**Background**

A goods-to-person warehouse moves its stock in four-legged racks. People now push them to the picking stations. The operator needs a low-profile automated guided vehicle that drives under a rack, raises it on a top plate and carries it away. The maker is a machine-building shop with its own sheet-metal work and two fitters for final assembly.

**Goals**

- Carry 300 kg, with its centre up to 100 mm off the middle and 0.8 m above the floor.
- Lift the rack's feet at least 30 mm clear, within 3 s.
- Travel forward at 1.4 m/s laden, and cross 5 mm door sills.
- Turn on the spot within a 1,050 mm circle, while the rack keeps its heading.
- Work an 8-hour shift.
- Let one person change the battery without lifting gear and without taking off the top plate.

**Constraints**

- Racks: 850 mm clear between the legs both ways, underside 280 mm above the floor. A code marks the middle of each underside, and further codes lie on the floor.
- Charging docks on site: 48 V, two flat contacts 56 mm apart and 110 mm above the floor.
- Mass: 160 kg at most, the limit of the service lift table.
- Dry indoor floors; IP20; ISO 3691-4 for driverless trucks.
- Volume: 500 a year.
- Manufacturing cost: €9,000 at most. No single tool may cost more than €30,000.

The designer's answer:

**What the rack leaves me**

The rack fixes the height. With its underside at 280 mm, I set the lowered plate at 255 and the stroke at 60. The plate then rises to 315 and the feet hang 35 mm clear. Between legs 850 apart, a body 664 wide over its bumpers has 93 mm on each side.

The vehicle must turn under the rack, so I put the two driven wheels on the centre line, 600 apart. The body is 920 long and its bumper corners sweep a radius of 474, a 948 mm circle. The rack's legs stand at least 425 × √2 = 601 from the middle. Driven wheels 300 behind the centre would swing the nose through 460 + 300 = 760 mm, a 1,520 mm circle, so that layout is out.

The codes claim the central axis. One camera looks down through the base and one looks up through the lift, so no lifting column can stand there.

**Keeping grip with and without a rack**

Four castors carry the corners. Laden, the drive wheels should press on the floor with about 1,580 N together. Springs alone cannot do that: the empty robot weighs only about 1,430 N, and they would lift it off its castors. So each drive wheel shares a steel carrier with its rear castor. The carrier rocks on a pivot 200 mm behind the axle and 120 mm ahead of the castor, and the payload itself loads the wheel. A small spring at the nose adds (76 − 50) mm × 6.6 N/mm = 170 N.

The price is stability. The chassis stands on the front castors and on the pivots. With the load 100 mm to the rear and 0.8 m high, I estimate that the front castors stay down to 1.9 m/s², so I hold the ramps to 1.0. Beyond 1.9 the chassis settles on rubber buffers.

Each wheel has a 400 W servo on a 16:1 hub. Its speed is 3,000 / 16 = 187 rpm, or 1.57 m/s on a 160 mm wheel. Starting at 1.0 m/s² takes about 446 N plus 110 N of rolling drag, which is 556 × 0.08 / 2 = 22 N m a wheel. The drive gives 19 N m continuously and 55 at peak, and the hub is rated at 75. Laden grip ends near 0.6 × 790 × 0.08 = 38 N m. The hub's bearings take 4 kN against 0.8 kN of wheel load.

**Lifting around an empty middle**

The plate, ring and complete lift frame weigh about 39 kg, so the lift raises some 3.3 kN. Four screw jacks would fit, but they need four nuts and a belt or shafts to keep them in step, through space that the battery and drives want. I choose one crank with a 30 mm throw. It swings a rocker shaft through a connecting rod, and two tie bars swing a second shaft. Four bell cranks with 60 mm arms turn through 60°, which gives 2 × 60 × sin 30° = 60 mm, and push the frame up through four links. Most of these pieces are laser-cut plate, faced and bored, which serves the cost limit.

The crank needs at most about 3.3 kN × 30 mm = 100 N m. A 750 W servo on a 100:1 reducer gives 210, and the driver stops at the reducer's 230. Half a turn takes about 1 s at full speed. Both ends of the stroke lie at dead centres, so a parked load asks almost no motor torque. In a jam the driver holds the rod to 8 kN. On the 20 mm drive pin, 10 mm from the lever, that gives 80 N m / 785 mm³ = 102 MPa. If only the rear shaft jams, each tie bar's 4 kN, about 25 mm from the lever, gives some 125.

The links stand 189 mm apart. A load 100 mm to one side puts the resultant at 2,943 × 100 / 3,326 = 88 mm, and the turning drive on the left adds about 3. That is 3.5 mm inside the 94.5 of the links, too thin a margin on estimated masses to show that neither side is pulled. The parts must be weighed and the floor's slope counted, or the links set wider.

Two 25 mm guide rods keep the frame upright and take the turntable's reaction. The peak of 270 N m over 268 mm is 1.0 kN on each rod, at a lever of about 80 mm: 52 MPa.

**Letting the rack keep its heading**

An off-centre rack tilts the plate with 294 N m. A centre pivot with sliding pads would carry that with friction and play, so I buy a four-point slewing ring with outer teeth. Its 176 mm bore leaves the upper camera's view free. A 26-tooth pinion drives its 156 teeth. The motor is the wheels' 400 W servo again, so one type serves three axes, which helps the price. Through 20:1 and 6:1 it gives 135 N m. A 300 kg rack 0.9 m square has about 40 kg m², and reaching 90°/s in one second takes 64 N m. At the rated 135 N m the pinion sees 135 / 6 = 23 N m of the reducer's 44. No cable enters the turning plate.

**A stiff floor 8 mm thick**

The base is 8 mm S235, laser-cut, with 25 mm ribs on edge welded to it. Beside the camera opening about 406 mm of plate is left between the wheel notches. Two ribs raise its second moment of area from 17,000 to 135,000 mm⁴. The seats for the pivot blocks and guide towers are milled after welding, because heat moves the plate. After coating, a clear 2 mm pane is bonded under the camera opening, whose 70 × 58 mm would let a 12.5 mm ball in.

**Skins and tools at 500 a year**

A moulding tool for covers 640 wide and 450 long would pass the tool limit. I vacuum-form them from 3.5 mm ABS and rout the openings. The smaller fascias, arch trims, castor wells and light windows are moulded, since they need pockets, bosses or exact edges. An aluminium band below the covers carries the pressure-sensing bumpers.

The front deck drops to 167 mm so that a small safety lidar looks out under the plate. Its hole is 70 mm wide and leaves (70 − 50) / 2 = 10 mm beside the lidar; one of 84 would leave 17, and a 12.5 mm ball must not enter. Two aluminium skirts hang from the lift frame and still overlap the deck at full lift, with a 3 mm gap that no finger enters.

**Power and leads**

A 48 V, 30 Ah pack feeds two two-axis drivers through a 63 A fuse and a contactor. A converter makes 24 V for logic, brakes and sensors. Leads run over the base to tie posts, with free loops to the carriers and the lift frame. The zero sensor's lead hangs as a U that follows the stroke. Each cover has one blind-mate plug.

Pack, tray, strap and dock contacts form a drawer. With the rear cover off and the leads unplugged, two screws free it. It moves 7 mm back, 14 up and then out. The plate is 33 mm above the strap, so 19 remain. The dock contacts stand on springs 6 mm out past the rear bumper and give way by 12. Two flats on each pole keep its contact level. Inside the panel's slot they would lie 11 mm behind the bumper's face, out of a flat contact's reach.

**Building it**

The base is welded, milled and coated first. Then come the front castors, rocker shafts, lift motor, guide towers and the two finished drives. The electronics follow, then the lift frame with its turning motor, the ring, harness, bands and front cover. The plate is bolted on before the battery slides in, and the rear cover goes on last.

**Check against the brief**

- 300 kg, 100 mm off centre, 0.8 m high: to be tested. That both sides of the lift stay loaded at rest isn't shown; the front castors' 1.9 m/s² is an estimate.
- Feet clear by 30 mm: 35 as drawn. What tyres, castors and a tilted plate take from the spare 5 under the off-centre load has to be worked out.
- Lift within 3 s: met, about 1 s plus ramps.
- 1.4 m/s forward: met, 1.57. Reversing and spinning are held to 0.3 m/s, because the lidar does not see that way. A 0.9 m rack overhangs the 664 mm bumpers, so with one raised the robot must turn beneath it and drive nose first.
- 5 mm sills: partly missed. They are taken with way on, from 0.15 m/s. From rest with the load 100 mm forward, I estimate 800 N of grip against 1,170 N needed. After a halt there it must back off 150 mm, the only reversing allowed with a rack, and run up again. The speed needs only 0.15² / (2 × 1.0) = 0.011 m, but the castors first swing round on their 22 mm trail; that 150 mm straightens them is to be tested. The miss stays open: the buyer has yet to say whether a run-up will do; if not, the front castors need wheels of about 145 mm instead of 75, and the front end, with its deck at 167, must be redrawn to hold them.
- Turning circle: met, about 950 mm over the service port's cap, which reaches 1 mm beyond the bumper's sweep. Heading: met, since the turntable's 90°/s exceeds the body's 0.3 / 0.3 = 1 rad/s, or 57°/s, at that speed limit.
- Rack: met, 25 mm below its underside and 93 beside its legs. Both code cameras look along the central axis; reading the codes through their panes is to be tested.
- 8-hour shift: to be tested. 1,440 Wh allows a mean of 180 W. Laden driving without a pause would miss it: 110 N × 1.4 m/s = 154 W before losses, and the electronics take about 50. Duty cycle and charging breaks must be agreed with the buyer, or the pack enlarged.
- Battery change: the plate stays on, but one person's lift isn't shown. The drawer weighs about 16 kg with its 13 kg pack and starts near the floor, so reach and grip must be assessed to ISO 11228-1.
- Docks: met. The contacts lie at 110 mm height and 56 apart, 6 mm out past the bumper. The empty robot backs in at 0.02 m/s. With 0.15 s of reaction it stops 0.02 × 0.15 + 0.02² / (2 × 1.0) = 0.003 m after the first touch, before its bumper meets the dock. Charging at a dock on site is to be tested.
- Mass: to be weighed. The pieces add up to about 146 kg, under 160.
- IP20: missed as drawn. A pane closes the lower camera's opening, and the 10 mm beside the lidar keep a 12.5 mm ball out; the gaps round the drive wheels have to be probed. Beside each hub's flange the base's notch leaves 46 − 25 = 21 mm, which lets that ball in, so a closing plate must be added there.
- ISO 3691-4: to be assessed.
- €9,000 and the tool limit: not costed. Formed covers, laser-cut levers and the shared servo serve them.

One hazard and one trade-off remain. The lift comes down only under power. If that fails, a hand caught between plate and rack stays caught until somebody cranks the plate down. For this the lift motor has a tail shaft with a 6 mm hexagon socket, behind a plug in the left side. With the main switch off, a hand crank turns it against the closed 2.5 N m brake, which takes 2.5 / 0.05 = 50 N on a 50 mm arm. The shaft lies 104 mm above the floor, so a longer arm would leave no room for the hand that turns it. About six turns lower the plate by 10 mm from the rack's underside. Each robot needs that crank, and an arrow beside the plug to show which way is down; neither is in the model yet. How hard it turns with a rack on is to be tested. The risk assessment must still decide whether this frees a hand fast enough, or the lift needs a reserve supply. A risen drive wheel has just 2.5 mm to its arch trim; the tolerances of tread and moulding have to be summed against that before release.

design.py (build123d, millimetres) builds the pieces and their assembly, and ends with product, the parts list, where each made piece names the folder of its shop programs. Its other words: bodies: what moves as one, the first standing still; joins: how the copies of a body hold; joints: a tree, each at 0 in the pose drawn; stops: copies that meet at the end of a range; loops: pins that close a linkage; couples: gears, screws, belts and cables; rolls: how it runs on the floor; springs: their two ends; cables: drawn only; order: each copy with the way it comes from, and how far; show: about six seconds of the product at work; along: threaded on before the wire is fixed; carries: the load of its use; yearly: how many are made in a year; spec: the ratings, loads, sizes and flows of such a product; drives: what moves each axis; tools: tool points with their payload; unit: two parts of one bought reducer or screw. Part 1 of 5:

FILE: design.py
"""Low-profile lifting warehouse AGV. x forward, y left, z up; the origin is on the floor between the drive wheels."""
import functools
import math
from collections import defaultdict

from build123d import *


# ---- Body outline: the sides, a chamfer and a bowed end, blended by radii
HALF_W = 320
CHAMFER_ANGLE, END_ANGLE = 65, 20  # the directions that the faces look in
BAND_PLAN = (HALF_W, 410, 457, 22, 165, 595)  # distance of side, chamfer and end from the centre; radius of kink, corner and bow
COVER_PLAN = (*BAND_PLAN[:3], 60, *BAND_PLAN[4:])
PLATE_PLAN = (294, 375, 423, 80, 165, 520)

# ---- Band and bumpers
BAND_Z, BAND_TOP, BAND_T = 23, 67, 4
BAND_SCREW_Z, BAND_VENT_Z = 53, 39
SIDE_SCREW_X, SIDE_SCREW_PITCH, COVER_SCREW_Z = 177, 30, 78
BUMPER_Z, BUMPER_H, BUMPER_OUT, BUMPER_END = 44, 21, 12, 267
CHANNEL_H, CHANNEL_OUT, CHANNEL_T, CHANNEL_LIP = 14, 6, 1.5, 1.2  # a C-rail: the strip's T-foot locks behind its lips

# ---- Covers
WALL, SEAM = 3.5, 0.4
COVER_IN = BAND_T - WALL  # cover and band are flush inside
COVER_Z = BAND_TOP + 0.5
DRAFT, KNEE_Z, LEAN = 3, 177, 16
FRONT_DECK, REAR_DECK, DECK_EDGE_R = 167, 216, 7
HUMP_FOOT = [(82, 330), (217, 114), (249, 0)]  # flank's outer end, flank's inner end, nose
HUMP_CROWN = [(-4, 330), (205, 72), (230, 0)]
HUMP_FALL_X, HUMP_FALL, HUMP_EDGE_R = 120, 10.5, 8
LIDAR_X, LIDAR_HOLE = 390, 70
PLUG_Y, PLUG_HOLE = 120, 16

# ---- Fascias: half outlines and pockets are (y, z), seen along x
FASCIA_T, FASCIA_GAP, FASCIA_LAP, FASCIA_CORNER_X = 3, 0.4, 12, 365
FRONT_FASCIA = [(277, COVER_Z), (265, 153)]
REAR_FASCIA = [(274, COVER_Z), (259, KNEE_Z), (243, 208)]
FRONT_LAP_TOP, REAR_LAP_TOP = 159, 210.5
POCKET_DRAFT = 2
FRONT_POCKET = (210, 135, 60, 32)  # centre y, centre z, width, height
FRONT_PANEL = (24, 446)  # direction and distance of the pocket's floor
PORT_Y, FRONT_STOP_Y = 216, 208
STOP_POCKET, STOP_PANEL = (163, 189.5, 60, 33), (16, 428)
SWITCH_POCKET, SWITCH_PANEL = (160, 148.5, 60, 43), (16, 433)
REAR_STOP_Y = 167
SERVICE_POCKET, SERVICE_Z = (-REAR_STOP_Y, 153, 44, 106), (STOP_POCKET[1], 154, 119)  # at the rear left: reset button, brake release switch and charging socket
PANEL_HOLE = 22.3
EYE = (0, 91, 96, 34)  # the obstacle camera's window, tilted to look up
EYE_X, EYE_TILT, EYE_APERTURE, PANE = 442, 24, (80, 22), (90, 32, 2)
EYE_CAMERA, EYE_LENS, EYE_BASE = (26, 24), (430, 94), 25  # height and depth, x and z of its face, lenses off centre: it stands level and sees the floor from 170 ahead on
DOCK, DOCK_X, DOCK_CHIN_Z, DOCK_CHIN = (0, 116, 160, 86), 451, 94, 26
DOCK_SLOT, DOCK_SCREW_Y = (0, 110, 112, 22), 65
FRONT_LIGHT, FRONT_LIGHT_PLANE = (215, 96, 100, 25), (26, 440)
FRONT_WINDOW, FRONT_WINDOW_Y = (107, 24), 210.5
REAR_LIGHT, REAR_LIGHT_X = (225, 144, 18, 100), 373
LIGHT_LAP, LIGHT_T, LIGHT_BOSS, LIGHT_PILOT, GLUE_LINE = 3, 2, 5.8, 2.3, 0.05
FRONT_LIGHT_BOARD, FRONT_LIGHT_PITCH = (106, 24), 94
REAR_LIGHT_BOARD, REAR_LIGHT_PITCH = (100, 20), 84
BOARD_T, BOARD_HOLE = 1.6, 3.2

# ---- Drive wheels and arch trims
WHEEL_D, WHEEL_W, RIM_D, TREAD_EDGE_R = 160, 40, 136, 2.5
RIM_CROWN, TREAD_LIP, TREAD_PEG, TREAD_PEGS = 146, 5, (8, 5), 12  # the tread wraps round a crown on the rim and keys into holes in it
AXLE_Z = WHEEL_D / 2
ARCH_R, ARCH_IN_R, ARCH_FACE, ARCH_BACK, ARCH_T = 112, 87, 321, 303, 2.5
ARCH_CUT_R = ARCH_R + 0.5
ARCH_TAB_X, ARCH_TAB_Y, ARCH_TAB_W, ARCH_POST_L = 99.5, 294, 15, 50
RIM_BORE, RIM_RECESS, RIM_WEB, RIM_PCD = 94, 121, 22, 106
RIM_SCREWS, RIM_JACK_HOLES, RIM_MARKS = (21, 51, 111, 171, 201, 231, 321, 351), (81, 141, 261, 291), (66, 156, 246, 336)
DISC_D, DISC_T, DISC_PCD, DISC_HOLE, M5_CBORE, M5_CBORE_DEEP = 93, 8, 68, 6, 9, 5.2
DIAGONALS, HEXAGON = (45, 135, 225, 315), (0, 60, 120, 180, 240, 300)

# ---- Chassis
BASE_Z, BASE_T = 24, 8
BASE_TOP = BASE_Z + BASE_T
SEAT_DEEP = 1  # the seats of pivot blocks and guide towers are milled into the welded base
SEAT_Z = BASE_TOP - SEAT_DEEP
WHEEL_NOTCH = [(104, 301), (76, 272), (46, 232)]  # half width, and y where each step begins
RIB_T, RIB_H, RIB_Y, RIB_ENDS, RIB_PLAY = 8, 25, 38, (-416, 288), 0.2
CROSS_RIB, REAR_RIB = (-44, 450), (-236, 408)  # x and length
CASTOR_X, FRONT_CASTOR_Y, REAR_CASTOR_Y, CASTOR_HOLE = 320, 180, 200, 136
CASTOR_H, CASTOR_WHEEL, CASTOR_TRAIL, CASTOR_PLATE, CASTOR_PITCH = 104, 75, 22, 76, 58
SEAT_T, SEAT_W, SEAT_R, SHELF_T = 6, 140, 8, 10
WELL_T, WELL_R, WELL_KNEE, WELL_ROOF, WELL_NECK = 2, 67, 18, (56, 49), (79, 9, 60)  # a well closes round each castor: inside radius, and heights above the base
WELL_EAR, WELL_SCREW_R = (14, 3), 76
BRACKET_T, BRACKET_W, BRACKET_TOP, BRACKET_TOE, BRACKET_SCREW_Y = 5, 50, 90, 291, 298
STAY, STAY_ANGLE, STAY_PITCH = (32, 16, 20), 15, 20  # blocks that hold the band's bowed end

# ---- Suspension
# Each carrier shares the load between its drive wheel and its rear castor, and a spring at its nose presses the wheel down: laden, the wheels bear 1580 N.
# With the rated load 100 behind the centre and 800 high, the front castors stay down to 1.9 m/s2; the drivers' ramps are 1.0. At rest the load may stand 245 behind the centre.
# Beyond that the chassis settles on the rubber buffers, and stands on the rear castors. A 5 mm sill is taken with way on, from 0.15 m/s.
CARRIER_PIVOT = (-200, AXLE_Z)
DROOP, BUMP = 1.8, 1.3  # degrees to the buffer and to the post's shoulder: the wheel drops 6.3 and rises 4.5, which leaves 2.5 to the arch trim
CARRIER_Y, CARRIER_T, CARRIER_BOSS_R, CARRIER_EYE_R, CARRIER_NOSE = 254, 12, 56, 36, 66
CARRIER_NECK_H, CARRIER_THROAT_R = 42, 30  # the tail's top over the shelf's middle where it leaves the shelf, and the round under it
SPRING_X, SPRING_D, SPRING_WIRE, SPRING_COILS, SPRING_FREE, SPRING_L = 85, 28, 3, 8, 76, 50  # 6.6 N/mm: 170 N as fitted, 110 N on the buffer
POST_STEM, POST_GUIDE, POST_FLANGE, POST_CBORE = 14, 21, (30, 5), (14, 45)
SPRING_LUG_W, SPRING_LUG_HOLE, SPRING_LUG_LAP, BUFFER = 34, 18, 12, (14.5, 32, 8)
TRUNNION_PILOT, TRUNNION_FLANGE, TRUNNION_PCD, TRUNNION_COLLAR = 36, 62, 49, 10

# ---- Servo motors and reducers
# flange, pilot, bolt circle, shaft; lengths of stator, brake and encoder
DRIVE_SERVO, LIFT_SERVO = (60, 50, 70, 14, 70, 38, 24), (80, 70, 90, 19, 84, 40, 26)  # the turntable has a third drive servo
SERVO_FLANGE_T, SERVO_SHAFT_L, SERVO_PLUG_H = 8, 28, 10
LIFT_TAIL = (10, 6, 10)  # the lift motor's tail shaft: diameter, and width and depth of the hand crank's hexagon socket
SERVO_SOCKETS = {"power": (13, 14), "brake": (-1, 7), "encoder": (-13, 10)}  # elbows that face the shaft's end: place across the motor, and width
HUB_PILOT, HUB_PCD, HUB_BACK, HUB_RATIO = 82, 95, 14, 16
LIFT_PILOT, LIFT_PCD, LIFT_BACK, LIFT_RATIO = 90, 104, 98, 100
SLEW_PILOT, SLEW_PCD, SLEW_SIZE, SLEW_RATIO = 50, 68, 60, 20
SLEW_DEEP, SLEW_BACK = 94, 62  # a right-angle reducer: from its mounting face to the motor's axis, and from its own axis to the motor's flange

# ---- Lift
STROKE, LEVER, ARM, SWING, THROW, CRANK_TURN = 60, 60, 61.15, 30, 30, 184.5
ROCKER_X, ROCKER_Z, CRANK_AT = (65, -175), AXLE_Z, (215, 104)
LEVER_Y, LEVER_T, LEVER_HUB_R, EYE_R, KNEE_R = 70, 18, 24, 16, 18  # the links stand 189 apart: the rated load 100 off centre lifts none of them
SHAFT_D, SHAFT_SEAT, SHAFT_TIGHT, SHAFT_JOURNAL, SHAFT_STEP, SHAFT_END, SHAFT_GROOVE = 32, 25, 0.04, 30, 44, 95, (23.9, 1.3)
KEY, KEY_DEEP, KEYWAY_TO = (8, 7, 14), 4, 15.8  # DIN 6885 B 8 x 7; two in each hub carry 80 N m at 100 MPa, beside the press fit's 200 N m
KEYWAY_R = 2  # the shaft's keyways are closed pockets that end 2 short of the journal's shoulder
PIVOT_BUSH, PIVOT_PLAY = (SHAFT_JOURNAL, 34, 16, 42, 2), 0.1  # bore, seat, length, flange and its thickness
PIVOT_T, PIVOT_R, PIVOT_NECK, PIVOT_FOOT, PIVOT_SCREW_X, PIVOT_SEAT = 20, 25, (40, 6), (82, 13), 33, (94, 24, 6)
PIVOT_Y = LEVER_Y - PIVOT_PLAY - PIVOT_BUSH[4]
DOWEL_L, DOWEL_DEEP = 16, 11
PIN_D, PIN_HEAD, PIN_TIGHT, PIN_PLAY, PIN_GROOVE, PIN_TAIL = 16, (4, 3), 0.03, 0.04, (15.2, 1.1), 2.2  # the head is 4 wider than the seat; groove to DIN 471
LINK_T, LINK_W, LINK_BORE, LINK_EYE_R = 11, 20, 18, 16
LINK_BUSH = (PIN_D, LINK_BORE, 12, 24, 1)  # ISO 3547 flanged bush: it ends flush with the link
# The rated load puts 3.5 kN in the rod. The driver holds the crank to 230 N m, and to less toward the dead centres, so that a jam gives 8 kN at most:
# 100 MPa in a drive pin, 195 MPa at the edge of its seat, and 95 N m on the crank pin, whose shoulder opens at 265.
ROD_PIN_D, ROD_BORE, ROD_BALL, ROD_BEARING_W, ROD_RING_W = 20, 35, 29, 16, 12  # spherical plain bearing GE20
ROD_EYE_R, ROD_TIGHT, SPACER_D, SPACER_T = 25, 0.04, 28, 2
LINK_PIN_L = LEVER_T + 1 + LINK_T + 0.2  # levers, lugs and links are faced to their thickness
DRIVE_PIN_STEP = SPACER_T + ROD_BEARING_W + 0.1  # the rod lies next to the bell crank, and the tie bar beyond the pin's step
DRIVE_PIN_L = LINK_PIN_L + DRIVE_PIN_STEP
CONROD_Y = -LEVER_Y + SPACER_T + ROD_BEARING_W / 2
CRANK_D, CRANK_T, CRANK_PILOT, CRANK_PIN_SIZE = 88, 25, 30, (20, 16, 22, 30, 14)  # ISO 7379: shoulder, thread and its length, head and its height
CRANK_Y = CONROD_Y + ROD_BEARING_W / 2 + SPACER_T + CRANK_T
MOUNT_Y, MOUNT_T, MOUNT_R, MOUNT_NECK, MOUNT_FOOT = CRANK_Y + 18, 12, 60, 106, (150, 58, 10)
LOCK_WASHER = (8.7, 13.5, 2)
LUG_X, LUG_W, LUG_H, LUG_SCREW_X = 121, 44, 25, 14
FRAME_Z, FRAME_T, FRAME_HOLE = 202, 12, 144  # faced on both sides: the slewing ring's seat is flat to 0.05
FRAME_PLAN = [(270, 160, 12), (315, 178, 12), (0, 160, 12), (45, 178, 12), (90, 206, 60), (180, 160, 12), (225, 178, 12)]  # each edge's direction and distance, and the radius after it
LIFT_SKIRT_T, LIFT_SKIRT_GAP, FRONT_SKIRT_Z, REAR_SKIRT_Z = 3, 3, 141, 148  # the skirts stay in the deck's opening at full lift, and no finger enters the gap
# Each guide rod runs in two lined bushes 77 apart. The turntable's peak torque bends it with 80 N m (52 MPa); its seat in the frame opens at 110.
ROD_D, ROD_L, ROD_TAP, ROD_SEAT, GUIDE_BUSH = 25, 168, 20, 4, (25, 28, 21.5, 35, 1.5)
GUIDE_AT, TOWER_D, TOWER_FOOT, TOWER_PCD, TOWER_L, TOWER_RELIEF = (66, 134), 44, (72, 10), 58, 163, (36, 67.5)
FLAG_X, FLAG_Y, FLAG_W, VANE_Y, VANE_Z, LIMIT_Y, LIMIT_PITCH = 116, 38, 30, 4, 115, -3, 19

# ---- Electrics
SHEET_T = 2
CAMERA_PITCH, CAMERA_HOLE, CAMERA_WINDOW, CAMERA_WINDOW_PCD = 40, (70, 58), (172, 3), 158
FLOOR_PANE = (86, 74, 2)  # bonded under the base, with a lap of 8 round the camera's hole
CAMERA_STAND, CAMERA_STAND_X, CAMERA_TRAY_PITCH = (102, 108, 62), -6, (80, 52)  # stands: width over the legs, top, length
LIDAR_STAND, LIDAR_PITCH, STAND_FOOT = (110, 140, 56), 34, 20
INTERFACE_BOARD, INTERFACE_PITCH, INTERFACE_PLACE, STANDOFF_L = (64, 150), (54, 140), (175, -178), 10
INTERFACE_PLUGS = {"supply": (-25, -54), "lower limit": (-25, -36), "upper limit": (-25, -18), "zero": (-25, 18), "bus": (-25, 36),
                   "front right light": (25, -54), "rear right light": (25, -36), "rear left light": (25, 36), "front left light": (25, 54)}
# Tray, strap, battery and dock plate are a drawer. Its front lies under a hook of each long rib, and its two screws stand clear of the load plate.
BATTERY, BATTERY_X, BATTERY_TRAY_T, BATTERY_TRAY_L, STRAP_SCREW_X = (152, 260, 145), -312, 4, 200, 90
BATTERY_Z, STRAP_W = BASE_TOP + RIB_H + BATTERY_TRAY_T, 40
TRAY_TONGUE, TRAY_SCREW, TRAY_NOTCH, TRAY_PLAY = (14, 190), (-417, 86), 4, 0.3
HOOK_W, HOOK_LIP, DRAWER_WAY = 10, 6, (7, 14, 260)  # the drawer comes back, up over the band, and out; the load plate is 33 above its strap
DOCK_PLATE_X, DOCK_PLATE_T, DOCK_PLATE_W, DOCK_PLATE_TOP = -422.5, 6, 150, 126
PAD, PAD_FITTED, PAD_X = (20, 36, 3), 2, 62  # foam under the strap, squeezed by a third
TIE_POSTS, TIE_POST_L = [(-88, -24), (82, 194), (82, -194)], 140  # the harness is tied to these
ZERO_TIES = [(-142, 7.5, 180), (-88, -17.5, 135)]  # the zero sensor's lead is tied to the sensor's barrel and to the first post
ZERO_LOOP_R, ZERO_LOOP_Z = 35, 105  # radius and centre height of its service loop, with the lift lowered
DRIVER, SAFETY, CONVERTER, RELEASE = (140, 64, 44, 6), (110, 60, 36, 6), (84, 60, 36, 4), (84, 34, 30, 3)  # cases: length, width, height, and plugs along each side
DRIVER_AT, SAFETY_AT, CONVERTER_AT = [(176, -250, 0), (139, 218, 90)], (204, -115, 0), (-88, -162, 90)  # x, y and turn; the right driver, then the left
RELEASE_AT, RESISTOR, RESISTOR_AT = (-104, -222, 0), (88, 28, 24), (246, 276, 0)
CONTACTOR_AT, FUSE_AT, COMPUTER_AT, RADIO_AT, SPEAKER_AT = (-152, -162), (-205, -162), (326, 0), (393, 108), (395, -104)
COMPUTER_PITCH, RADIO_PITCH, SMALL_PITCH, SPEAKER_PITCH, SPEAKER_HOLE = 160, 50, 62, 42, 44
CONNECTOR, CONNECTOR_PITCH, CONNECTOR_FLANGE_T, CONNECTOR_PLUG_L, CONNECTOR_SOCKET_L = (44, 20), 58, 3, 25, 18  # each cover plugs in as it goes on
CONNECTOR_STACK, CONNECTOR_PLUG_W, FRONT_CONNECTOR_OFF = CONNECTOR_FLANGE_T + 0.5 + CONNECTOR_PLUG_L, 26, 46
REAR_CONNECTOR_Y, REAR_CONNECTOR_Z = -170, REAR_DECK - WALL - CONNECTOR_PLUG_W / 2  # beside the battery's way out
SOCKET_STAND_T, SOCKET_STAND_W, SOCKET_STAND_PITCH = 6, 36, 20

# ---- Load plate
PLATE_TOP, PLATE_T, PLATE_CHAMFER = 255, 12, 0.8
PLATE_HOLE, PLATE_PCD, PLATE_CBORE, PLATE_CBORE_DEEP = 146, 260, 20, 6
PLATE_SEAT = (226, 320, 1)  # the slewing ring's seat is milled into the underside and stays bare
PLATE_SPARE = (220, 173)
PLATE_WINDOW = (-318, 0, 68, 92)

# ---- Turntable
MODULE, RING_TEETH, PINION_TEETH = 2, 156, 26
PINION_ANGLE = 48 * 360 / RING_TEETH  # at the ring's 48th tooth
GEAR_CENTRES = MODULE * (RING_TEETH + PINION_TEETH) / 2
RING_BORE, RING_TRACK, RING_H, RING_PCD, RING_DOWEL, ZERO_R = 176, 231, 25, 202, 6, 142
DIAMOND_SHANK, DIAMOND_TIGHT, DIAMOND_HEAD = 8, 0.02, (5.8, 7, 1.5, 30)  # shank p6; head: diameter, length, land and angle of the flats
DIAMOND_COLLAR, DIAMOND_SEAT = (8, 2), (9, 2.3)  # the collar is shut in between the frame's counterbore and the ring
PINION_Z, PINION_W, PINION_BORE, PINION_RECESS, PINION_KEYWAY, BACKLASH = 217, 24, 16, (20, 5.5), (5, 10.3), 0.15

GUARD_R, GUARD_H, GUARD_GAP, GUARD_SCREW_R, GUARD_CBORE = 47, 27, 3, 39, (8, 10)

LEAD_IN = 0.6  # chamfer at the mouth of every seat
MIN_Z = (Align.CENTER, Align.CENTER, Align.MIN)
MAX_Z = (Align.CENTER, Align.CENTER, Align.MAX)
SUB = Mode.SUBTRACT


def sin(a):
    return math.sin(math.radians(a))


def cos(a):
    return math.cos(math.radians(a))


def tan(a):
    return math.tan(math.radians(a))


def polar(r, a):
    return (r * cos(a), r * sin(a))


def ring_of(r, angles):
    return [polar(r, a) for a in angles]


def square_of(w, h=None):
    return [(sx * w / 2, sy * (h or w) / 2) for sx in (-1, 1) for sy in (-1, 1)]


PINION_AT = polar(GEAR_CENTRES, PINION_ANGLE)


# ======================================================================== the skin

def plan_corners(inset, plan):
    """Corners of one end of the outline, from the right side round the nose to the left."""
    faces = [(90, plan[0]), (CHAMFER_ANGLE, plan[1]), (END_ANGLE, plan[2]), (-END_ANGLE, plan[2])]
    left = [(((p - inset) * sin(b) - (q - inset) * sin(a)) / sin(b - a), ((q - inset) * cos(a) - (p - inset) * cos(b)) / sin(b - a))
            for (a, p), (b, q) in zip(faces, faces[1:])]
    return [(x, -y) for x, y in left[:2]] + left[::-1]


def plan_bends(inset, plan=BAND_PLAN):
    """Each bend of one end: where it starts, its middle, where it ends, its radius and its angle."""
    heads = [0, 90 - CHAMFER_ANGLE, 90 - END_ANGLE, 90 + END_ANGLE, 90 + CHAMFER_ANGLE, 180]
    bends = []
    for corner, r, a, b in zip(plan_corners(inset, plan), (*plan[3:], plan[4], plan[3]), heads, heads[1:]):
        r, corner = r - inset, Vector(corner)
        start = corner - Vector(polar(r * tan((b - a) / 2), a))
        centre = start + Vector(polar(r, a + 90))
        bends.append((start, centre + Vector(polar(r, (a + b) / 2 - 90)), centre + Vector(polar(r, b - 90)), r, b - a))
    return bends


def end_line(inset, from_x, plan=BAND_PLAN):
    """The outline of one end as an open line, from x = from_x on the right side to the same on the left."""
    with BuildLine(mode=Mode.PRIVATE) as line:
        last = Vector(from_x, inset - plan[0])
        for start, middle, end, _, _ in plan_bends(inset, plan):
            Line(last, start)
            ThreePointArc(start, middle, end)
            last = end
        Line(last, (from_x, plan[0] - inset))
    return Wire(line.edges())


def end_face(inset, from_x, plan=BAND_PLAN):
    line = end_line(inset, from_x, plan)
    return Face(Wire([*line.edges(), Edge.make_line((from_x, plan[0] - inset), (from_x, inset - plan[0]))]))


def wall_inset(z, depth=0):
    """How far inside the band's face the cover lies at height z, depth under its skin."""
    return COVER_IN + max((z - BAND_TOP) * tan(DRAFT) + depth / cos(DRAFT), (KNEE_Z - BAND_TOP) * tan(DRAFT) + (z - KNEE_Z) * tan(LEAN) + depth / cos(LEAN))


def skin_x(y, z, depth=0):
    """Where a line along x meets the cover's end."""
    return max(v.X for v in end_line(wall_inset(z, depth), 0, COVER_PLAN).intersect(Edge.make_line((0, y), (500, y))).vertices())


SKIRT_Z, SKIRT_X = BAND_TOP - 12, -20  # the skin runs on past the trimmed edges


@functools.cache
def hull(depth, deck):
    """One end of the body up to a deck, depth under the skin."""
    knee = KNEE_Z - depth * (1 / cos(LEAN) - 1 / cos(DRAFT)) / (tan(LEAN) - tan(DRAFT))
    levels = [SKIRT_Z, *([knee] if deck > KNEE_Z else []), deck - depth]
    with BuildPart(mode=Mode.PRIVATE) as body:
        loft([Pos(0, 0, z) * end_face(wall_inset(z, depth), SKIRT_X, COVER_PLAN) for z in levels], ruled=True)
        if depth < DECK_EDGE_R - 1:
            fillet([e for e in body.edges().group_by(Axis.Z)[-1] if e.center().X > SKIRT_X + 1], DECK_EDGE_R - depth)
    return body.part


def hump_section(z, depth):
    """The raised centre of the front cover at height z: two flanks and a round nose."""
    rise, points = REAR_DECK - FRONT_DECK, []
    f = (z - FRONT_DECK) / rise
    flank = [Vector(a) + (Vector(b) - Vector(a)) * f for a, b in zip(HUMP_FOOT, HUMP_CROWN)]
    along = (flank[0] - flank[1]).normalized()
    for p, a, b, out in zip(flank, HUMP_FOOT, HUMP_CROWN, [Vector(along.Y, -along.X)] * 2 + [Vector(1, 0)]):
        points.append(p - out * depth * math.hypot(1, (Vector(a) - Vector(b)).dot(out) / rise))
    outer, inner, nose = points
    with BuildSketch(Plane.XY.offset(z), mode=Mode.PRIVATE) as section:
        with BuildLine():
            Polyline((inner.X, -inner.Y), (outer.X, -outer.Y), (-60, -outer.Y), (-60, outer.Y), outer, inner)
            ThreePointArc(inner, nose, (inner.X, -inner.Y))
        make_face()
    return section.sketch


@functools.cache
def front_body(depth):
    with BuildPart(mode=Mode.PRIVATE) as hump:
        loft([hump_section(z, depth) for z in (FRONT_DECK - 14, REAR_DECK + 4)], ruled=True)
        top, fall_x = REAR_DECK - depth, HUMP_FALL_X - depth * tan(HUMP_FALL / 2)
        with BuildSketch(Plane.XZ):
            Polygon((-80, top), (fall_x, top), (fall_x + 200, top - 200 * tan(HUMP_FALL)), (fall_x + 200, 300), (-80, 300), align=None)
        extrude(amount=400, both=True, mode=SUB)
        fillet([e for e in hump.edges() if e.bounding_box().max.Z > FRONT_DECK and e.center().X > 0 and abs(e.center().Y) < HALF_W], HUMP_EDGE_R - depth)
        add(hull(depth, REAR_DECK), mode=Mode.INTERSECT)
        sloping = [e for e in hump.edges() if min(e.bounding_box().size.X, e.bounding_box().size.Z) > DECK_EDGE_R]
        fillet([e for e in sloping if abs(e.center().Y) > HALF_W - 20], DECK_EDGE_R - depth)  # where each flank meets the side wall
    with BuildPart(mode=Mode.PRIVATE) as body:
        add(hull(depth, FRONT_DECK))
        add(hump.part)
    return body.part


def frame_corners(grow=0):
    """Corners of the lift frame's outline, from the right side round the front."""
    return [(((p + grow) * sin(b) - (q + grow) * sin(a)) / sin(b - a), ((q + grow) * cos(a) - (p + grow) * cos(b)) / sin(b - a))
            for (a, p, _), (b, q, _) in zip(FRAME_PLAN, FRAME_PLAN[1:] + FRAME_PLAN[:1])]


def frame_outline(grow=0):
    with BuildSketch(mode=Mode.PRIVATE) as plan:
        Polygon(*frame_corners(grow), align=None)
        for corner, (_, _, r) in zip(frame_corners(grow), FRAME_PLAN):
            fillet(plan.vertices().sort_by_distance(corner)[0], r + grow)
    return plan.sketch


def deck_opening():
    """Its sides run straight to the seam, so that the rear cover slides off under the load plate."""
    return frame_outline(LIFT_SKIRT_T + LIFT_SKIRT_GAP)


def fascia_outline(half, grow=0, top=None, low=SKIRT_Z - 5):
    """A fascia seen along x, as a sketch of (y, z); without low it runs on below the cover's edge."""
    (y0, z0), (y1, z1) = half[:2]
    side = [(y0 + (y0 - y1) * (z0 - low) / (z1 - z0), low), *half[1:]]
    side = [(y + grow, z) for y, z in side[:-1]] + [(side[-1][0] + grow, top or side[-1][1] + grow)]
    with BuildSketch(mode=Mode.PRIVATE) as outline:
        Polygon(*side, *[(-y, z) for y, z in side[::-1]], align=None)
        fillet(outline.vertices().group_by(Axis.Y)[-1], 5.5 + min(grow, 1))
    return outline.sketch


def arch_opening():
    with BuildSketch(mode=Mode.PRIVATE) as arch:
        with Locations((0, AXLE_Z)):
            Circle(ARCH_CUT_R)
            Rectangle(2 * ARCH_CUT_R, AXLE_Z, align=(Align.CENTER, Align.MAX))
    return arch.sketch


def cover_screws():
    """Seats of the four screws of a cover: z points out of the wall."""
    y = HALF_W - wall_inset(COVER_SCREW_Z)
    return [Plane((SIDE_SCREW_X + dx, s * y, COVER_SCREW_Z), x_dir=(1, 0, 0), z_dir=(0, s * cos(DRAFT), sin(DRAFT))).location
            for s in (-1, 1) for dx in (-SIDE_SCREW_PITCH / 2, SIDE_SCREW_PITCH / 2)]


def tail_hole():
    """Seat of the plug over the lift motor's tail shaft: z points out of the left wall."""
    x, z = CRANK_AT
    return Plane((x, HALF_W - wall_inset(z), z), x_dir=(1, 0, 0), z_dir=(0, cos(DRAFT), sin(DRAFT))).location


def cover(outside, inside, fascia, opening, holes=()):
    with BuildPart() as shell:
        add(outside)
        add(inside, mode=SUB)
        with Locations((SEAM, 0, COVER_Z)):
            Box(500, 700, 200, align=(Align.MIN, Align.CENTER, Align.MIN), mode=Mode.INTERSECT)
        with BuildSketch(Plane.XY.offset(FRONT_DECK - 10)):
            add(opening)
            for at, d in holes:
                with Locations(at):
                    Circle(d / 2)
        extrude(amount=80, mode=SUB)
        for y in (-1, 1):
            extrude(Pos(0, y * (HALF_W - 10)) * (Plane.XZ * arch_opening()), amount=20, both=True, mode=SUB)
        extrude(Plane.YZ.offset(340) * fascia_outline(fascia, FASCIA_GAP), amount=130, dir=(1, 0, 0), mode=SUB)
        with Locations(*cover_screws()):
            Cylinder(2.75, 4 * WALL, mode=SUB)
    return shell.part


DECK_HOLES = [((LIDAR_X, 0), LIDAR_HOLE), ((LIDAR_X, -PLUG_Y), PLUG_HOLE), ((LIDAR_X, PLUG_Y), PLUG_HOLE)]


def make_front_cover():
    shell = cover(front_body(0), front_body(WALL), FRONT_FASCIA, deck_opening(), DECK_HOLES)
    return shell - tail_hole() * stepped((PLUG_HOLE, WALL), start=-2 * WALL)


def make_rear_cover():
    """Drawn, like every piece of the rear end, with its end toward +x."""
    return cover(hull(0, REAR_DECK), hull(WALL, REAR_DECK), REAR_FASCIA, Rot(0, 0, 180) * deck_opening())


def panel(plane, y, z, back=0):
    """A place on an upright floor given by direction and distance: z points out, x runs level."""
    a, at = math.copysign(plane[0], y), plane[1] - back
    return Plane(((at - y * sin(a)) / cos(a), y, z), x_dir=(-sin(a), cos(a), 0), z_dir=(cos(a), sin(a), 0))


def eye_plane(back=0):
    return Plane((EYE_X, 0, EYE[1]), x_dir=(0, 1, 0), z_dir=(cos(EYE_TILT), 0, sin(EYE_TILT))).offset(-back)


def drafted(spot, grow, x0, x1, way):
    """A rounded block along x that has the spot's size at x1, and widens toward +x (way = 1) or -x."""
    y, z, w, h = spot
    with BuildPart(mode=Mode.PRIVATE) as block:
        for x in (x0, x1 + 40):
            more = grow + way * (x - x1) * tan(POCKET_DRAFT)
            with BuildSketch(Plane.YZ.offset(x)):
                with Locations((y, z)):
                    RectangleRounded(w + 2 * more, h + 2 * more, 5 + more)
        loft(ruled=True)
    return block.part


def pocket(spot, floor, grow):
    return drafted(spot, grow, 365, floor.origin.X + 10, 1).split(floor.offset(-grow), keep=Keep.TOP)


@functools.cache
def front_relief(depth):
    """The front fascia's form: its skin (depth 0), or the room behind it."""
    y, z, w, h = FRONT_POCKET
    t = FASCIA_T * bool(depth)
    with BuildPart(mode=Mode.PRIVATE) as form:
        add(hull(depth, FRONT_DECK))
        for s in (-1, 1):
            add(pocket((s * y, z, w, h), panel(FRONT_PANEL, s * y, z), t), mode=SUB)
        add(pocket(EYE, eye_plane(), t), mode=SUB)
        if not depth:  # the window's sill stands out of the skin
            add(drafted(EYE, 0.6, 425, EYE_X + 10, -1).split(eye_plane(), keep=Keep.BOTTOM))
    return form.part


@functools.cache
def rear_relief(depth):
    t = FASCIA_T * bool(depth)
    with BuildPart(mode=Mode.PRIVATE) as form:
        add(hull(depth, REAR_DECK))
        for spot, floor in ((STOP_POCKET, STOP_PANEL), (SWITCH_POCKET, SWITCH_PANEL), (SERVICE_POCKET, STOP_PANEL)):
            add(pocket(spot, panel(floor, *spot[:2]), t), mode=SUB)
        dock = drafted(DOCK, -t, 425, DOCK_X, -1).split(Plane.YZ.offset(DOCK_X - t), keep=Keep.BOTTOM)
        add(dock.split(Plane((DOCK_X, 0, DOCK_CHIN_Z), z_dir=(cos(DOCK_CHIN), 0, -sin(DOCK_CHIN))).offset(-t), keep=Keep.BOTTOM))
    return form.part


def along_x(spot, grow=0, r=3):
    """A rounded rectangle drawn right through the fascia."""
    y, z, w, h = spot
    with BuildPart(mode=Mode.PRIVATE) as bar:
        with BuildSketch(Plane.YZ.offset(340)):
            with Locations((y, z)):
                RectangleRounded(w + 2 * grow, h + 2 * grow, r + grow)
        extrude(amount=130)
    return bar.part


def fascia(relief, deck, half, lap_top, light):
    def seen(grow, way, low, top=None):
        """The outline drawn along x, with draft where the fascia turns into the corners."""
        drafts = [(x, way * (FASCIA_CORNER_X - min(x, FASCIA_CORNER_X + 30)) * tan(0.6)) for x in (FASCIA_CORNER_X - 30, FASCIA_CORNER_X + 30, 475)]
        return loft([Plane.YZ.offset(x) * fascia_outline(half, grow + more, top and top + more, low - more) for x, more in drafts], ruled=True, mode=Mode.PRIVATE)

    behind = hull(WALL, deck) & seen(FASCIA_LAP, -1, COVER_Z + 1, lap_top)
    with BuildPart(mode=Mode.PRIVATE) as lap:  # is bonded behind the cover's wall
        add(behind)
        add(hull(WALL + FASCIA_T, deck + FASCIA_T), mode=SUB)
        add(seen(-2.5, 1, SKIRT_Z), mode=SUB)
    with BuildPart(mode=Mode.PRIVATE) as face:
        add(relief(0) & (seen(0, 1, COVER_Z) + behind))
        add(relief(WALL), mode=SUB)
        add(lap.part & relief(WALL))
        for s in (-1, 1):
            add(along_x((s * light[0], *light[1:])), mode=SUB)
    return face.part


def front_panel_holes():
    return [panel(FRONT_PANEL, y, FRONT_POCKET[1]) for y in (-PORT_Y, FRONT_STOP_Y)]


def rear_panel_holes():
    return [panel(STOP_PANEL, REAR_STOP_Y, STOP_POCKET[1]), panel(SWITCH_PANEL, REAR_STOP_Y, SWITCH_POCKET[1]), *[panel(STOP_PANEL, SERVICE_POCKET[0], z) for z in SERVICE_Z]]


@functools.cache
def front_fascia_moulding():
    with BuildPart() as part:
        add(fascia(front_relief, FRONT_DECK, FRONT_FASCIA, FRONT_LAP_TOP, FRONT_LIGHT))
        add(along_x((0, EYE[1], *EYE_APERTURE)), mode=SUB)
    return part.part


@functools.cache
def rear_fascia_moulding():
    with BuildPart() as part:
        add(fascia(rear_relief, REAR_DECK, REAR_FASCIA, REAR_LAP_TOP, REAR_LIGHT))
        add(along_x(DOCK_SLOT), mode=SUB)
    return part.part


def make_front_fascia():
    with BuildPart() as part:
        add(front_fascia_moulding())
        with Locations(*front_panel_holes()):
            Cylinder(PANEL_HOLE / 2, 2 * FASCIA_T + 1, mode=SUB)
    return part.part


def make_rear_fascia():
    with BuildPart() as part:
        add(rear_fascia_moulding())
        with Locations(*rear_panel_holes()):
            Cylinder(PANEL_HOLE / 2, 2 * FASCIA_T + 1, mode=SUB)
    return part.part


def outline(inset, plan=BAND_PLAN):
    """Both ends of an outline."""
    with BuildSketch(mode=Mode.PRIVATE) as whole:
        add(end_face(inset, 0, plan))
        add(end_face(inset, 0, plan), rotation=180)
    return whole.sketch


PLATE_SCREWS = ring_of(PLATE_PCD / 2, range(0, 360, 45))
PLATE_SPARES = square_of(2 * PLATE_SPARE[0], 2 * PLATE_SPARE[1])  # the front two are plugged


def make_load_plate():
    with BuildPart() as plate:
        with BuildSketch():
            add(outline(0, PLATE_PLAN))
            Circle(PLATE_HOLE / 2, mode=SUB)
            with Locations(PLATE_WINDOW[:2]):
                RectangleRounded(*PLATE_WINDOW[2:], 6.5, mode=SUB)
        extrude(amount=-PLATE_T)
        chamfer(plate.edges().group_by(Axis.Z)[-1], PLATE_CHAMFER)
        with Locations(*PLATE_SCREWS, *PLATE_SPARES):
            CounterBoreHole(5.5, PLATE_CBORE / 2, PLATE_CBORE_DEEP)
        with Locations((0, 0, -PLATE_T)):
            add(washer(*PLATE_SEAT), mode=SUB)
    return plate.part


def make_plate_plug():
    r = PLATE_CBORE / 2 + 0.2
    return turned((0, 0), (r - 1, 0), (r, 1), (r, PLATE_CBORE_DEEP - 1), (r - 1, PLATE_CBORE_DEEP), (0, PLATE_CBORE_DEEP))


def shell_between(outer, inner, deck):
    return hull(outer, deck) - hull(inner, deck)


def light_window(deck, pane, flange, hollow, back, pitch):
    """A clear pane flush with the fascia, with a flange behind it and two bosses that reach back to its board."""
    with BuildPart(mode=Mode.PRIVATE) as bosses:
        with Locations(back):
            with GridLocations(pitch, 0, 2, 1):
                Cone(LIGHT_BOSS / 2, LIGHT_BOSS / 2 + 0.35, 35, align=MIN_Z)
                Cone(LIGHT_PILOT / 2, LIGHT_PILOT / 2 - 0.35, 35, align=MIN_Z, mode=SUB)
    with BuildPart() as window:
        add(shell_between(0, WALL + GLUE_LINE, deck) & pane)
        add(shell_between(WALL + GLUE_LINE, WALL + LIGHT_T, deck) & flange)
        add(hull(LIGHT_T, deck) & hollow, mode=SUB)
        add(bosses.part & hull(LIGHT_T / 2, deck))
    return window.part


FRONT_LIGHT_AT = panel(FRONT_LIGHT_PLANE, FRONT_WINDOW_Y, FRONT_LIGHT[1])
REAR_LIGHT_AT = Plane((REAR_LIGHT_X, *REAR_LIGHT[:2]), x_dir=(0, 0, 1), z_dir=(1, 0, 0))


def window_bar(seat, size, r, grow):
    """A window's outline, drawn out from its board with draft; the flange's widens outward."""
    with BuildPart(mode=Mode.PRIVATE) as bar:
        for z in (-5, 40):
            more = grow + math.copysign(tan(0.6), grow - 1) * (z - 5)
            with BuildSketch(seat.offset(z)):
                RectangleRounded(size[0] + 2 * more, size[1] + 2 * more, r + more)
        loft(ruled=True)
    return bar.part


def front_window_bar(grow):
    return window_bar(FRONT_LIGHT_AT, FRONT_WINDOW, 3.5, grow)


def rear_window_bar(grow):
    return window_bar(REAR_LIGHT_AT, REAR_LIGHT[:1:-1], 3, grow - 0.15)


def left_front_window():
    return light_window(FRONT_DECK, *map(front_window_bar, (0, LIGHT_LAP, -LIGHT_T)), FRONT_LIGHT_AT, FRONT_LIGHT_PITCH)


def make_front_window_left():
    """Drawn on the back of its bosses, and drawn from the mould along z."""
    with BuildPart() as window:
        add(FRONT_LIGHT_AT.to_local_coords(left_front_window()))
    return window.part


def make_front_window_right():
    with BuildPart() as window:
        mirror(make_front_window_left(), about=Plane.YZ)
    return window.part


def make_rear_window_right():
    return light_window(REAR_DECK, *map(rear_window_bar, (0, LIGHT_LAP, -LIGHT_T)), REAR_LIGHT_AT, REAR_LIGHT_PITCH)


def make_rear_window_left():
    with BuildPart() as window:
        mirror(make_rear_window_right(), about=Plane.XZ)
    return window.part


def make_camera_pane():
    with BuildPart() as pane:
        with BuildSketch():
            RectangleRounded(*PANE[:2], 4)
        extrude(amount=PANE[2])
    return pane.part


def make_floor_pane():
    """It closes the base's opening under the downward camera."""
    with BuildPart() as pane:
        with BuildSketch():
            RectangleRounded(*FLOOR_PANE[:2], 6)
        extrude(amount=FLOOR_PANE[2])
    return pane.part


ARCH_TAB_Z = BASE_TOP + ARCH_POST_L - AXLE_Z
ARCH_DEEP = ARCH_FACE - ARCH_BACK
ARCH_LEAN = ARCH_DEEP * tan(1)
ARCH_END = Plane((0, BAND_Z - AXLE_Z, -ARCH_DEEP), z_dir=(0, cos(1), -sin(1)))


def arch_hollow():
    return [(ARCH_IN_R + ARCH_T, -ARCH_DEEP), (ARCH_R - ARCH_T, -ARCH_DEEP), (ARCH_R - ARCH_T - ARCH_LEAN, -ARCH_T - 1), (ARCH_R - ARCH_T - 1.3, -ARCH_T),
            (ARCH_IN_R + 7.7, -ARCH_T), (ARCH_IN_R + ARCH_T + ARCH_LEAN, -5.4)]


def make_arch_trim():
    """About the axle, z outward, its face at z = 0."""
    screw = ARCH_FACE - ARCH_TAB_Y
    with BuildPart() as trim:
        with BuildSketch(Plane.XZ) as section:
            Polygon((ARCH_IN_R, -ARCH_DEEP), (ARCH_R, -ARCH_DEEP), (ARCH_R - ARCH_LEAN, 0), (ARCH_IN_R + 7, 0), (ARCH_IN_R + ARCH_LEAN, -4), align=None)
            fillet(section.vertices().group_by(Axis.Y)[-1].sort_by(Axis.X)[-1], 4)
            Polygon(*arch_hollow(), align=None, mode=SUB)
        revolve(axis=Axis.Z)
        split(bisect_by=ARCH_END)
        for x in (-ARCH_TAB_X, ARCH_TAB_X):  # slotted tabs that lie on two posts
            for z in (-ARCH_T, -screw - 6):
                more = 2 * (z + screw - 1) * tan(0.55)
                with BuildSketch(Plane((x, ARCH_TAB_Z + 1.5, z))):
                    Rectangle(ARCH_TAB_W + more, 3 + more)
            loft()
            with BuildSketch(Plane((x, ARCH_TAB_Z - 1, -screw - 5), x_dir=(0, 0, 1), z_dir=(0, 1, 0))):
                SlotCenterToCenter(10, CLEAR[5])
            extrude(amount=5, mode=SUB)
    return trim.part


def along_band(inset):
    """Seats on the band's line, z outward: seven for the channel's screws, and the last for the strip's lead."""
    bends = plan_bends(inset)
    spots = [(bends[k][1], a) for k, a in ((1, -(CHAMFER_ANGLE + END_ANGLE) / 2), (2, 0), (3, (CHAMFER_ANGLE + END_ANGLE) / 2))]
    spots += [(bends[2][1] + Vector(polar(bends[2][3], a)) - Vector(bends[2][3], 0), a) for a in (-END_ANGLE / 2, END_ANGLE / 2)]
    spots += [(bends[0][2] + (bends[1][0] - bends[0][2]) * 0.4, -CHAMFER_ANGLE)]
    spots += [(bends[4][0] + (bends[3][2] - bends[4][0]) * f, CHAMFER_ANGLE) for f in (0.4, 0.75)]
    return [Plane((p.X, p.Y, BUMPER_Z), x_dir=(0, 0, 1), z_dir=(cos(a), sin(a), 0)) for p, a in spots]


def side_seats(z, offsets=(-SIDE_SCREW_PITCH / 2, SIDE_SCREW_PITCH / 2)):
    return [Plane((SIDE_SCREW_X + dx, s * HALF_W, z), x_dir=(1, 0, 0), z_dir=(0, s, 0)) for s in (-1, 1) for dx in offsets]


def stay_seats():
    """Two more screws hold the band under the bumper."""
    _, nose, _, r, _ = plan_bends(0)[2]
    return [Plane((nose.X - r + r * cos(a), r * sin(a), BUMPER_Z), x_dir=(-sin(a), cos(a), 0), z_dir=(cos(a), sin(a), 0)) for a in (-STAY_ANGLE, STAY_ANGLE)]


def make_band():
    with BuildPart() as band:
        with BuildSketch(Plane.XY.offset(BAND_Z)):
            add(end_face(0, 80))
            add(end_face(BAND_T, 70), mode=SUB)
        extrude(amount=BAND_TOP - BAND_Z)
        with Locations((0, 0, AXLE_Z)):
            Cylinder(ARCH_CUT_R, 700, rotation=(90, 0, 0), mode=SUB)
        with Locations(*side_seats(BAND_SCREW_Z), *stay_seats()):
            countersunk(4, BAND_T)
        for seats, d in ((side_seats(BAND_VENT_Z, [0])[:1], 3), (along_band(0)[:7], 3), (along_band(0)[7:], 5)):
            with Locations(*seats):
                Hole(d / 2, BAND_T + 1)
    return band.part


def channel_section():
    """Outward from the band, and up from the bumper's middle."""
    h, inner, lip = CHANNEL_H / 2, CHANNEL_H / 2 - CHANNEL_T, CHANNEL_OUT - CHANNEL_LIP
    half = [(0, h), (CHANNEL_OUT, h), (CHANNEL_OUT, inner - CHANNEL_LIP), (lip, inner - CHANNEL_LIP), (lip, inner), (CHANNEL_T, inner)]
    return [(u, -v) for u, v in half] + half[::-1]

def bumper_start(x):
    return Plane((x, -HALF_W, BUMPER_Z), x_dir=(0, -1, 0), z_dir=(-1, 0, 0))


def make_bumper_channel():
    with BuildPart() as channel:
        with BuildSketch(bumper_start(BUMPER_END + 2)):
            Polygon(*channel_section(), align=None)
        sweep(path=Pos(0, 0, BUMPER_Z) * end_line(0, BUMPER_END + 2))
        for seats, d in ((along_band(0)[:7], 3.4), (along_band(0)[7:], 5)):
            with Locations(*seats):
                Hole(d / 2, CHANNEL_T + 1)
    return channel.part


def make_bumper_strip():
    with BuildPart() as strip:
        with BuildSketch(bumper_start(BUMPER_END)) as section:
            Rectangle(BUMPER_OUT, BUMPER_H, align=(Align.MIN, Align.CENTER))
            fillet(section.vertices().group_by(Axis.X)[-1], 7)
        sweep(path=Pos(0, 0, BUMPER_Z) * end_line(0, BUMPER_END))
        with BuildSketch(bumper_start(BUMPER_END + 1.5)):  # grooves for the channel and its screws; the moulded ends are closed
            Polygon(*channel_section(), align=None)
            Rectangle(2 * CHANNEL_T + 4, 6.5)
        sweep(path=Pos(0, 0, BUMPER_Z) * end_line(0, BUMPER_END + 1.5), mode=SUB)
    return strip.part


def make_grommet():
    """For the strip's lead; z outward from the band's face."""
    with BuildPart() as grommet:
        add(stepped((9, -BAND_T), (5, CHANNEL_T), (6, CHANNEL_T + 1), start=-BAND_T - 1.5))
        holes([(0, 0)], 3.5)
    return grommet.part


# ======================================================================== features and standard parts

PITCH = {3: 0.5, 4: 0.7, 5: 0.8, 6: 1.0, 8: 1.25, 10: 1.5, 12: 1.75, 16: 2.0}
CORE = {3: 2.5, 4: 3.3, 5: 4.2, 6: 5.0, 8: 6.8, 10: 8.5}
CLEAR = {3: 3.4, 4: 4.5, 5: 5.5, 6: 6.6, 8: 9, 10: 11}
SINK = 2.26  # a countersink for ISO 10642, in diameters


def turned(*profile):
    """A solid of revolution about z from (radius, z) corners."""
    with BuildPart(mode=Mode.PRIVATE) as body:
        with BuildSketch(Plane.XZ):
            Polygon(*profile, align=None)
        revolve(axis=Axis.Z)
    return body.part


def stepped(*steps, start=0):
    """A shaft along z from (diameter, z where it ends) steps."""
    corners = [(0, start)]
    for d, end in steps:
        corners += [(d / 2, corners[-1][1]), (d / 2, end)]
    return turned(*corners, (0, corners[-1][1]))


def countersunk(m, t):
    add(turned((0, 0), (SINK * m / 2, 0), (CLEAR[m] / 2, (CLEAR[m] - SINK * m) / 2), (CLEAR[m] / 2, -t - 1), (0, -t - 1)), mode=SUB)


def blind_thread(m, deep):
    """A tapped hole down -z, with its core hole and the drill's point."""
    end = -deep - 3 * PITCH[m]
    add(turned((0, 0), (m / 2, 0), (m / 2, -deep), (CORE[m] / 2, -deep), (CORE[m] / 2, end), (0, end - 0.3 * CORE[m])), mode=SUB)


def dowel_hole():
    """A blind reamed hole down -z, with its lead-in and the drill's point."""
    r, end = RING_DOWEL / 2, -DOWEL_DEEP - 1
    add(turned((0, 0), (r + 0.4, 0), (r, -0.4), (r, -DOWEL_DEEP), (r - 0.15, -DOWEL_DEEP), (r - 0.15, end), (0, end - 0.6 * (r - 0.15))), mode=SUB)


def raised(points, z):
    return [(p[0], p[1], z) for p in points]


def holes(points, d, z0=-500, z1=500):
    with Locations(*raised(points, z0)):
        Cylinder(d / 2, z1 - z0, align=MIN_Z, mode=SUB)


def bored(points, d, t, low=True, high=True):
    """Reamed or bored holes from z = 0 to t, with a lead-in at either end."""
    r = d / 2
    start = [(r + LEAD_IN, 0), (r, LEAD_IN)] if low else [(r, 0)]
    end = [(r, t - LEAD_IN), (r + LEAD_IN, t)] if high else [(r, t)]
    with Locations(*raised(points, 0)):
        add(turned((0, 0), *start, *end, (0, t)), mode=SUB)


def washer(bore, d, t):
    return turned((bore / 2, 0), (d / 2, 0), (d / 2, t), (bore / 2, t))


def hex_socket(z, af, deep):
    with BuildSketch(Plane.XY.offset(z)) as socket:
        RegularPolygon(af / 2, 6, major_radius=False)
    return extrude(socket.sketch, amount=-deep, mode=Mode.PRIVATE)


@functools.cache
def screw(name):
    """A screw by its name; the origin is under the head, or on the face of a countersunk one."""
    kind, size = name.split(" screw ")
    m, length = (float(v) for v in size.lstrip("M").split("x"))
    r, tip = m / 2, min(0.12 * m, 0.6)
    shank = [(0, -length), (r - tip, -length), (r, tip - length)]
    if kind == "Cap":  # ISO 4762
        head, af = {3: 5.5, 4: 7, 5: 8.5, 6: 10, 8: 13, 10: 16}[m] / 2, {3: 2.5, 4: 3, 5: 4, 6: 5, 8: 6, 10: 8}[m]
        return turned(*shank, (r, 0), (head, 0), (head, 0.9 * m), (0.9 * head, m), (0, m)) - hex_socket(m, af, 0.55 * m)
    if kind == "Tapping":
        return turned((0, -length), (0.3, -length), (r, 0.8 * m - length), (r, 0), (2.75, 0), (2.75, 1.3), (1.8, 2.4), (0, 2.4)) - hex_socket(2.4, 2, 1.3)
    af = {3: 2, 4: 2.5, 5: 3, 6: 4, 8: 5, 10: 6}[m]
    if kind == "Flush":  # ISO 10642
        return turned(*shank, (r, -0.62 * m), (1.12 * m, 0), (0, 0)) - hex_socket(0, af, 0.4 * m)
    head, high = {3: 5.7, 4: 7.6, 5: 9.5, 6: 10.5, 8: 14, 10: 17.5}[m] / 2, 0.55 * m  # ISO 7380
    with BuildPart() as button:
        with BuildSketch(Plane.XZ):
            with BuildLine():
                Polyline((0.4 * head + 0.3, high), (0, high), *shank, (r, 0), (head, 0), (head, 0.15 * high))
                RadiusArc((head, 0.15 * high), (0.4 * head + 0.3, high), -1.2 * head)
            make_face()
        revolve(axis=Axis.Z)
    return button.part - hex_socket(high, af, 0.65 * high)


def circlip_ring(groove, t, wide):
    """DIN 471, as it sits in its groove."""
    with BuildPart() as clip:
        with BuildSketch():
            with Locations((-0.5, 0)):
                Circle(groove / 2 + wide)
            with Locations((groove / 2 + 2, 0)):
                RectangleRounded(4.4, 8, 1.5)
            Circle(groove / 2, mode=SUB)
            Rectangle(groove, 1.2, align=(Align.MIN, Align.CENTER), mode=SUB)
        extrude(amount=t)
    return clip.part


def make_circlip():
    return circlip_ring(PIN_GROOVE[0], 1, 1.8)


def make_shaft_circlip():
    return circlip_ring(SHAFT_GROOVE[0], 1.2, 2.5)


def lined_bush(bore, d, length, flange, t):
    """The flange lies under z = 0."""
    return turned((bore / 2, -t), (flange / 2, -t), (flange / 2, 0), (d / 2, 0), (d / 2, length - t), (bore / 2, length - t))


def make_key():
    with BuildPart() as key:
        Box(KEY[2], KEY[0], KEY[1], align=MIN_Z)
    return key.part


def standoff(m, af, length, stud):
    with BuildPart() as post:
        with BuildSketch():
            RegularPolygon(af / 2, 6, major_radius=False)
        extrude(amount=length)
        Cylinder(m / 2, stud, align=MAX_Z)
        holes([(0, 0)], m, length - 2.4 * m, length)
    return post.part


def bent_sheet(line, t, r, width):
    """Sheet along a middle line in the xz plane, bent with the inside radius r."""
    with BuildPart(mode=Mode.PRIVATE) as sheet:
        with BuildSketch(Plane.XZ):
            with BuildLine():
                FilletPolyline(*line, radius=r + t / 2)
            trace(line_width=t)
        extrude(amount=width / 2, both=True)
    return sheet.part


def hat_line(across, high, t, foot):
    x = (across - t) / 2
    return [(-x - foot - t / 2, t / 2), (-x, t / 2), (-x, high - t / 2), (x, high - t / 2), (x, t / 2), (x + foot + t / 2, t / 2)]


# ======================================================================== chassis

def both_sides(points):
    return [(x, s * y) for s in (-1, 1) for x, y in points]


def moved(points, at):
    return [(x + at[0], y + at[1]) for x, y in points]


def stand_feet(stand):
    """The screws in a stand's feet, in its own frame: x across, y along."""
    return square_of(stand[0] + 2 * STAND_FOOT - 14, stand[2] - 22)


def case_feet(size):
    return [(s * (size[0] / 2 - 5), 0) for s in (-1, 1)]


def case_at(at):
    return Pos(at[0], at[1], BASE_TOP) * Rot(0, 0, at[2])


def in_plan(place, points):
    return [tuple((place * Pos(at)).position)[:2] for at in points]


REAR_CASTORS, FRONT_CASTORS = both_sides([(-CASTOR_X, REAR_CASTOR_Y)]), both_sides([(CASTOR_X, FRONT_CASTOR_Y)])
CASTORS = FRONT_CASTORS + REAR_CASTORS
TOWERS, ARCH_POSTS = both_sides([GUIDE_AT]), square_of(2 * ARCH_TAB_X, 2 * ARCH_TAB_Y)
TOWER_SCREWS = ring_of(TOWER_PCD / 2, DIAGONALS)
BRACKET_FEET = [(x + dx, y) for x, y in square_of(2 * SIDE_SCREW_X, 2 * BRACKET_SCREW_Y) for dx in (-SIDE_SCREW_PITCH / 2, SIDE_SCREW_PITCH / 2)]
STAYS = [Rot(0, 0, end) * Pos(0, 0, BASE_TOP - BUMPER_Z) * Plane(p.offset(-BAND_T - STAY[1] / 2 - 0.2).origin, x_dir=p.x_dir).location for end in (0, 180) for p in stay_seats()]
STAY_SCREWS = [(-STAY_PITCH / 2, 0), (STAY_PITCH / 2, 0)]
STAY_FEET = [at for place in STAYS for at in in_plan(place, STAY_SCREWS)]
CARRIER_PIVOT_Y = [CARRIER_Y - CARRIER_T / 2 + s * (CARRIER_T / 2 + TRUNNION_COLLAR + PIVOT_PLAY + PIVOT_BUSH[4]) for s in (-1, 1)]  # the faces of the inner and the outer block
PIVOTS = both_sides([(x, PIVOT_Y - PIVOT_T / 2) for x in ROCKER_X] + [(CARRIER_PIVOT[0], y + s * PIVOT_T / 2) for s, y in zip((-1, 1), CARRIER_PIVOT_Y)])
PIVOT_SCREWS = [(-PIVOT_SCREW_X, 0), (PIVOT_SCREW_X, 0)]
MOUNT_FEET, MOUNT_DOWELS = square_of(MOUNT_FOOT[0] - 16, MOUNT_FOOT[1] - 18), [(-40, 18), (40, 18)]
MOUNT_AT = (CRANK_AT[0], 0)
CAMERA_STAND_AT, LIDAR_STAND_AT = case_at((CAMERA_STAND_X, 0, 0)), case_at((LIDAR_X, 0, 90))
STAND_FEET = in_plan(CAMERA_STAND_AT, stand_feet(CAMERA_STAND)) + in_plan(LIDAR_STAND_AT, stand_feet(LIDAR_STAND))
LIMIT_FEET = moved([(-10, -18), (10, -18)], (FLAG_X, LIMIT_Y))
CASES = [*[("Servo driver", DRIVER, at) for at in DRIVER_AT], ("Safety controller", SAFETY, SAFETY_AT), ("Converter", CONVERTER, CONVERTER_AT),
         ("Brake release unit", RELEASE, RELEASE_AT), ("Braking resistor", RESISTOR, RESISTOR_AT)]
MODULE_FEET = [p for _, size, at in CASES for p in in_plan(case_at(at), case_feet(size))]
SMALL_FEET = [(x, y + s * pitch / 2) for (x, y), pitch in ((CONTACTOR_AT, SMALL_PITCH), (FUSE_AT, SMALL_PITCH), (RADIO_AT, RADIO_PITCH), (COMPUTER_AT, COMPUTER_PITCH)) for s in (-1, 1)]
SPEAKER_FEET = moved(square_of(SPEAKER_PITCH), SPEAKER_AT)
INTERFACE_SCREWS = [(s * INTERFACE_PITCH[0] / 2, k * INTERFACE_PITCH[1] / 2) for s in (-1, 1) for k in (-1, 0, 1)]
INTERFACE_AT = case_at((*INTERFACE_PLACE, 90)) * Pos(0, 0, STANDOFF_L)
TRAY_SCREWS, STRAP_SCREWS = both_sides([TRAY_SCREW]), square_of(2 * STRAP_SCREW_X, STRAP_W / 2)
WELLS = [case_at((*at, 0 if at in FRONT_CASTORS else 90)) for at in CASTORS]
WELL_SCREWS = [(-WELL_SCREW_R, 0), (WELL_SCREW_R, 0)]
WELL_FEET = [at for place in WELLS for at in in_plan(place, WELL_SCREWS)]
SPRING_POSTS = both_sides([(SPRING_X, CARRIER_Y - CARRIER_T / 2)])
BASE_THREADS = {3: in_plan(INTERFACE_AT, INTERFACE_SCREWS), 4: STAND_FEET + LIMIT_FEET + MODULE_FEET + SMALL_FEET + SPEAKER_FEET + WELL_FEET,
                5: BRACKET_FEET + STAY_FEET + ARCH_POSTS + TRAY_SCREWS, 6: TIE_POSTS, 8: moved(MOUNT_FEET, MOUNT_AT) + SPRING_POSTS}
SEAT_THREADS = {6: [p for at in TOWERS for p in moved(TOWER_SCREWS, at)], 8: [p for at in PIVOTS for p in moved(PIVOT_SCREWS, at)]}
